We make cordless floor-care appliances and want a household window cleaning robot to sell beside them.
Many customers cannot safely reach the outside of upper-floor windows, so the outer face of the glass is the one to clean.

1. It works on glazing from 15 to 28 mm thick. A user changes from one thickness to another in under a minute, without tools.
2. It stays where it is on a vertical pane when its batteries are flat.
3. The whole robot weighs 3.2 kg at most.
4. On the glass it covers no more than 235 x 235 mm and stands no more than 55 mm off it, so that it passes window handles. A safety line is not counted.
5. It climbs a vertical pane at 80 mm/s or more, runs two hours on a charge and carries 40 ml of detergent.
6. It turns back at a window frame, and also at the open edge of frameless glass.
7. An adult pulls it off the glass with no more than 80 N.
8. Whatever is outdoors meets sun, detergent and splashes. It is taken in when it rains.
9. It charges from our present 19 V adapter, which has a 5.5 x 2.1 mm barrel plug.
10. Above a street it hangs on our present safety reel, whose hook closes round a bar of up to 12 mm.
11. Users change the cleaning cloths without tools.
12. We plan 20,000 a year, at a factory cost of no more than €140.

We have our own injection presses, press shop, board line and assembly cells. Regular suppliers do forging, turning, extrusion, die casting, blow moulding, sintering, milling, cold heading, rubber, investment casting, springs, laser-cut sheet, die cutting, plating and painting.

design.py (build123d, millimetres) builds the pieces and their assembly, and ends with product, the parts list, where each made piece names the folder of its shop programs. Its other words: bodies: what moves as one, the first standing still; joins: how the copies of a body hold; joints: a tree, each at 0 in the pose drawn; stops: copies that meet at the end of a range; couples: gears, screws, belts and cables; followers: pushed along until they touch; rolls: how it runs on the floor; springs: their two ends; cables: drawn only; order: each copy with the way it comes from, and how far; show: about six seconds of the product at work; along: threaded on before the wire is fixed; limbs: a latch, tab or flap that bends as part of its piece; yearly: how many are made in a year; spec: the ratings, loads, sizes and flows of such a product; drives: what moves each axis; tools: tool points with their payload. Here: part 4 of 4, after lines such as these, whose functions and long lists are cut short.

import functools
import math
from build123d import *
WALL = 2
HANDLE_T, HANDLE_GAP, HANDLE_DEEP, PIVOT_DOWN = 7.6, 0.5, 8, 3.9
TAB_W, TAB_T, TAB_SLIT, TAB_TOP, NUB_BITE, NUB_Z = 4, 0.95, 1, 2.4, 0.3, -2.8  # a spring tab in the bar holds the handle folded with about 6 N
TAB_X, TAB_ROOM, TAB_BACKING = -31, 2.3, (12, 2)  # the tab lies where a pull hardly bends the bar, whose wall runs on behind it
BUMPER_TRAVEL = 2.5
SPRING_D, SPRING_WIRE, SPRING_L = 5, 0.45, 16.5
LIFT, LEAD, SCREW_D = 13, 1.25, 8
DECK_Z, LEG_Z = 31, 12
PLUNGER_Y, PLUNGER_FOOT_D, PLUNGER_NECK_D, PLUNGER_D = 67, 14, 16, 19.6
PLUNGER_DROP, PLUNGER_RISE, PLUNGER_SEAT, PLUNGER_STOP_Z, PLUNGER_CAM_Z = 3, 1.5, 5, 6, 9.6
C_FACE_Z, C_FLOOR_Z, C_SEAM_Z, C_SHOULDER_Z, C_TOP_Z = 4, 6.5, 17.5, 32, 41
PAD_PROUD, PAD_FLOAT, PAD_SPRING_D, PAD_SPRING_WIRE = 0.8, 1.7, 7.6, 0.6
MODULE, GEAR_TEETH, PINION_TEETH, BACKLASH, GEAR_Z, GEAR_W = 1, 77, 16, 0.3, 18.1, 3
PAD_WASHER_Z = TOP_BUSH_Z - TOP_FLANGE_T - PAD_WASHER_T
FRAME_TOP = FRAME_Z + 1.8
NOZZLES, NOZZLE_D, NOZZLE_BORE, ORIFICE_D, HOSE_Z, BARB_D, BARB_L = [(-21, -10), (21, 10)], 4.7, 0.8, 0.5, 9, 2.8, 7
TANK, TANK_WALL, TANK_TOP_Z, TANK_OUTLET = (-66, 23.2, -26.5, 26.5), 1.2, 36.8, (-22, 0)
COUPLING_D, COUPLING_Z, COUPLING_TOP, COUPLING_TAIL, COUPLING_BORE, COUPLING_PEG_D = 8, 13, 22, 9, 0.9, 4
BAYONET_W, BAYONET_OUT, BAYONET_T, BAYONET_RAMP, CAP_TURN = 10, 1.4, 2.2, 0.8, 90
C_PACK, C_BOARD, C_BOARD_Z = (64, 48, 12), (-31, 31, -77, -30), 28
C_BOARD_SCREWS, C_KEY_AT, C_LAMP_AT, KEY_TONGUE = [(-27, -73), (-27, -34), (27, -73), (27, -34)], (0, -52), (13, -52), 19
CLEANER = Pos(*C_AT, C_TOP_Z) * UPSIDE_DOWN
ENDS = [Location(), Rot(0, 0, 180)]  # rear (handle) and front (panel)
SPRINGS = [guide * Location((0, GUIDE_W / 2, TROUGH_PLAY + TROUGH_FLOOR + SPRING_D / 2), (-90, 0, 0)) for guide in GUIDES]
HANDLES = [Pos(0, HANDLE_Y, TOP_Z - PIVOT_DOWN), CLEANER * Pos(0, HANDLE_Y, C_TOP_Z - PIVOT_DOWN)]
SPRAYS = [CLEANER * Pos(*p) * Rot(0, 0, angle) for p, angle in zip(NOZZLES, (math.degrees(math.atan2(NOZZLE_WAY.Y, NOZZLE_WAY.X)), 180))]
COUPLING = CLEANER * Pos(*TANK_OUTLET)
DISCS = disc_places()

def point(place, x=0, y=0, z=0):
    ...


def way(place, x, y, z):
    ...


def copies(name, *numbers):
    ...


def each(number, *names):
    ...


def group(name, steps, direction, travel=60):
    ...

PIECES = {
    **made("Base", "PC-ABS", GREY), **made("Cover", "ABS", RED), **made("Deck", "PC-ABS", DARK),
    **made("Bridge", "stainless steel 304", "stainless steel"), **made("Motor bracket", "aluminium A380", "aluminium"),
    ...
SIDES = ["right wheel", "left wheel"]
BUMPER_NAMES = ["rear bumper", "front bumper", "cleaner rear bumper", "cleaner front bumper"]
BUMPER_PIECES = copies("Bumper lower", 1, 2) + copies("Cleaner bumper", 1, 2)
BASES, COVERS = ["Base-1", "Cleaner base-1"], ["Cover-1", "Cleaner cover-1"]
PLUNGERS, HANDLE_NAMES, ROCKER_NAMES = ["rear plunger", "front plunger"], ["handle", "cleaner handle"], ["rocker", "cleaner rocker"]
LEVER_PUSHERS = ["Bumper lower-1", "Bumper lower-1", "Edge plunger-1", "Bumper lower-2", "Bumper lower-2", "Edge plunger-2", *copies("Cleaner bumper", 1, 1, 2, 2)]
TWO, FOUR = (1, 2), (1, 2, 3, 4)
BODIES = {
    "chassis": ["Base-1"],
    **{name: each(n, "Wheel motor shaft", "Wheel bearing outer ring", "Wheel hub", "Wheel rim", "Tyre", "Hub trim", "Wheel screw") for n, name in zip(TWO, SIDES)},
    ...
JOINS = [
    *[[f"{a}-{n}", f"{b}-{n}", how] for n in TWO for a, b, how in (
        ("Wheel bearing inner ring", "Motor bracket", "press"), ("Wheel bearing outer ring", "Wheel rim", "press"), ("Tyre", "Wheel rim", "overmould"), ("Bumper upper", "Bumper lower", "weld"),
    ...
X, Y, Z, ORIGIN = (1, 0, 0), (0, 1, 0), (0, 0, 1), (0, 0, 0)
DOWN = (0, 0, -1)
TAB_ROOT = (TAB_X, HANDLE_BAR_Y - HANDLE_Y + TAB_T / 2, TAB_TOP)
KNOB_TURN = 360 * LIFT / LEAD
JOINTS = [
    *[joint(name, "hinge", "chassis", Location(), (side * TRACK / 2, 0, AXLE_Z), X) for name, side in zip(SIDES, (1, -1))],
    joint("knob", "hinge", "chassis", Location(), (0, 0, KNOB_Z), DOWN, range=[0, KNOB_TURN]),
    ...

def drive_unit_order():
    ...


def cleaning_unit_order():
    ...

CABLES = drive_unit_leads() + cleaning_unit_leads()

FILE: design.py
product = {
    "name": "Magnetic window cleaning robot, drive unit and cleaning unit",
    "yearly": 20000,
    "pieces": PIECES,
    "bodies": BODIES,
    "joins": JOINS,
    "joints": JOINTS,
    "drives": [*[{"joint": name, "by": each(n, "Wheel motor", "Wheel motor shaft"), "rated": 0.7, "peak": 1.2, "speed": 270, "brake": True} for n, name in zip(TWO, SIDES)],
               {"joint": "pad drive", "by": each(1, "Pad motor", "Pad motor shaft"), "rated": 0.05, "peak": 0.15, "speed": 1560, "brake": False}],
    "tools": [{"on": "Tank-1", "at": point(CLEANER, (TANK[0] + TANK[1]) / 2, 0, (FRAME_TOP + TANK_TOP_Z) / 2), "payload_kg": 0.04}],  # the detergent
    "couples": [{"follows": "magnet lift", "drive": "knob", "ratio": LEAD / 360, "between": ["Lift nut-1", "Lead screw-1"]},
                *[{"follows": f"pad {n}", "drive": "pad drive", "ratio": -PINION_TEETH / GEAR_TEETH, "between": [f"Pad gear-{n}", "Pinion-1"]} for n in (1, 4)],
                *[{"follows": f"pad {n}", "drive": f"pad {m}", "ratio": -1, "between": copies("Pad gear", n, m)} for n, m in ((2, 1), (3, 4))]],
    "followers": [{"joint": f"switch lever {n}", "between": [f"Microswitch lever-{n}", pusher], "toward": -1} for n, pusher in enumerate(LEVER_PUSHERS, 1)]
    + [{"joint": f"{name} tab", "between": [f"Handle-{n}", cover], "toward": -1} for n, name, cover in zip(TWO, HANDLE_NAMES, COVERS)],

    "stops": [{"joint": "magnet lift", "at": 0, "between": ["Lift nut-1", "Lead screw-1"]}, {"joint": "magnet lift", "at": LIFT, "between": ["Lift nut-1", "Stop washer-1"]},
              *[{"joint": name, "at": at, "between": [piece, BASES[k // 2]]} for k, (name, piece) in enumerate(zip(BUMPER_NAMES, BUMPER_PIECES)) for at in (0, BUMPER_TRAVEL)],
              *[{"joint": name, "at": at, "between": [f"Edge plunger-{n}", other]} for n, name in zip(TWO, PLUNGERS) for at, other in ((-PLUNGER_RISE, "Deck-1"), (PLUNGER_DROP, "Base-1"))],
              *[{"joint": name, "at": at, "between": [f"Handle-{n}", cover]} for n, name, cover in zip(TWO, HANDLE_NAMES, COVERS) for at in (0, 90)],
              *[{"joint": "tank cap.turn", "at": at, "between": ["Tank cap-1", "Tank lid-1"]} for at in (0, CAP_TURN)],
              *[{"joint": f"pad {n} float", "at": at, "between": [f"Pad shaft-{n}", f"{other}-{n}"]} for n in FOUR for at, other in ((0, "Lower bush"), (PAD_FLOAT, "Pad washer"))]],
    "springs": [*[{"copy": f"Bumper spring-{k + 1}", "from": ["chassis", point(place)], "to": [BUMPER_NAMES[k // 2], point(place, z=SPRING_L)]} for k, place in enumerate(SPRINGS)],
                *[{"copy": f"Plunger spring-{n}", "from": [name, point(end, 0, PLUNGER_Y, PLUNGER_SEAT)], "to": ["chassis", point(end, 0, PLUNGER_Y, DECK_Z)]} for n, name, end in zip(TWO, PLUNGERS, ENDS)],
                *[{"copy": f"Pad spring-{n}", "from": [f"pad {n} float", point(disc, z=GEAR_Z + GEAR_W)], "to": [f"pad {n}", point(disc, z=PAD_WASHER_Z)]} for n, disc in zip(FOUR, DISCS)]],
    "limbs": [{"name": "cleaner key", "of": "Cleaner key-1", "box": [[C_KEY_AT[0] - KEY_TONGUE + 0.5, C_KEY_AT[1] - 6.5, C_BOARD_Z], [C_KEY_AT[0] + 6.5, C_KEY_AT[1] + 6.5, C_TOP_Z]],
               "at": point(CLEANER, C_KEY_AT[0] - KEY_TONGUE + 0.5, C_KEY_AT[1], C_TOP_Z - WALL - 0.5), "axis": way(CLEANER, *Y), "range": [0, 1.7]},  # the last half degree is the switch's own travel
              *[{"name": f"{name} tab", "of": f"Handle-{n}", "box": [[TAB_X - TAB_W / 2 - 0.4, TAB_ROOT[1] - 2, -HANDLE_T], [TAB_X + TAB_W / 2 + 0.4, TAB_ROOT[1] + 1, TAB_ROOT[2] - 0.05]],
                 "at": point(place, *TAB_ROOT), "axis": X, "range": [0, 4]} for n, name, place in zip(TWO, HANDLE_NAMES, HANDLES)]],
    "rolls": {"along": [0, -1, 0], "wheels": [[name, f"Tyre-{n}"] for n, name in zip(TWO, SIDES)]},
    "cables": CABLES,
    "order": drive_unit_order() + group("cleaning unit", cleaning_unit_order(), Z),
    "show": [{"move": {"handle": 90}, "seconds": 0.6}, {"move": {"handle": 0, "knob": KNOB_TURN * 0.6}, "seconds": 1.2}, {"move": {"rocker": 22, "cleaner rocker": 22}, "seconds": 0.3}, {"light": True, "seconds": 0.2},
             {"move": {"roll": 160, "pad drive": 3000}, "seconds": 1.9, "steady": True}, {"move": {"front bumper": BUMPER_TRAVEL, "cleaner rear bumper": BUMPER_TRAVEL, "pad drive": 3400}, "seconds": 0.3, "steady": True},
             {"move": {"roll": 0, "front bumper": 0, "cleaner rear bumper": 0, "pad drive": 6400}, "seconds": 1.9, "steady": True}],
    "spec": {"grams": 3200, "volts": 11.1, "watts": 10, "run_hours": 2,  # the drive unit's supply; the mean draw of both units
             "flows": [{"of": "water", "bar": 0, "in": point(CLEANER, *TANK_OUTLET, FRAME_TOP + 0.5), "out": point(COUPLING, COUPLING_TAIL - 0.5, 0, COUPLING_Z), "bore": 0.8},
                       *[{"of": "water", "bar": 0.2, "in": point(place, BARB_L - 0.5, 0, HOSE_Z), "out": point(place, z=C_FACE_Z + 1.2), "bore": 0.4} for place in SPRAYS]],
             "loads": [{"on": "Magnet plate-1", "newtons": 200, "way": list(DOWN)}, {"joint": "knob", "newton_metres": 1.5}]},  # the knob left down on the thinnest glazing; a forced knob
}
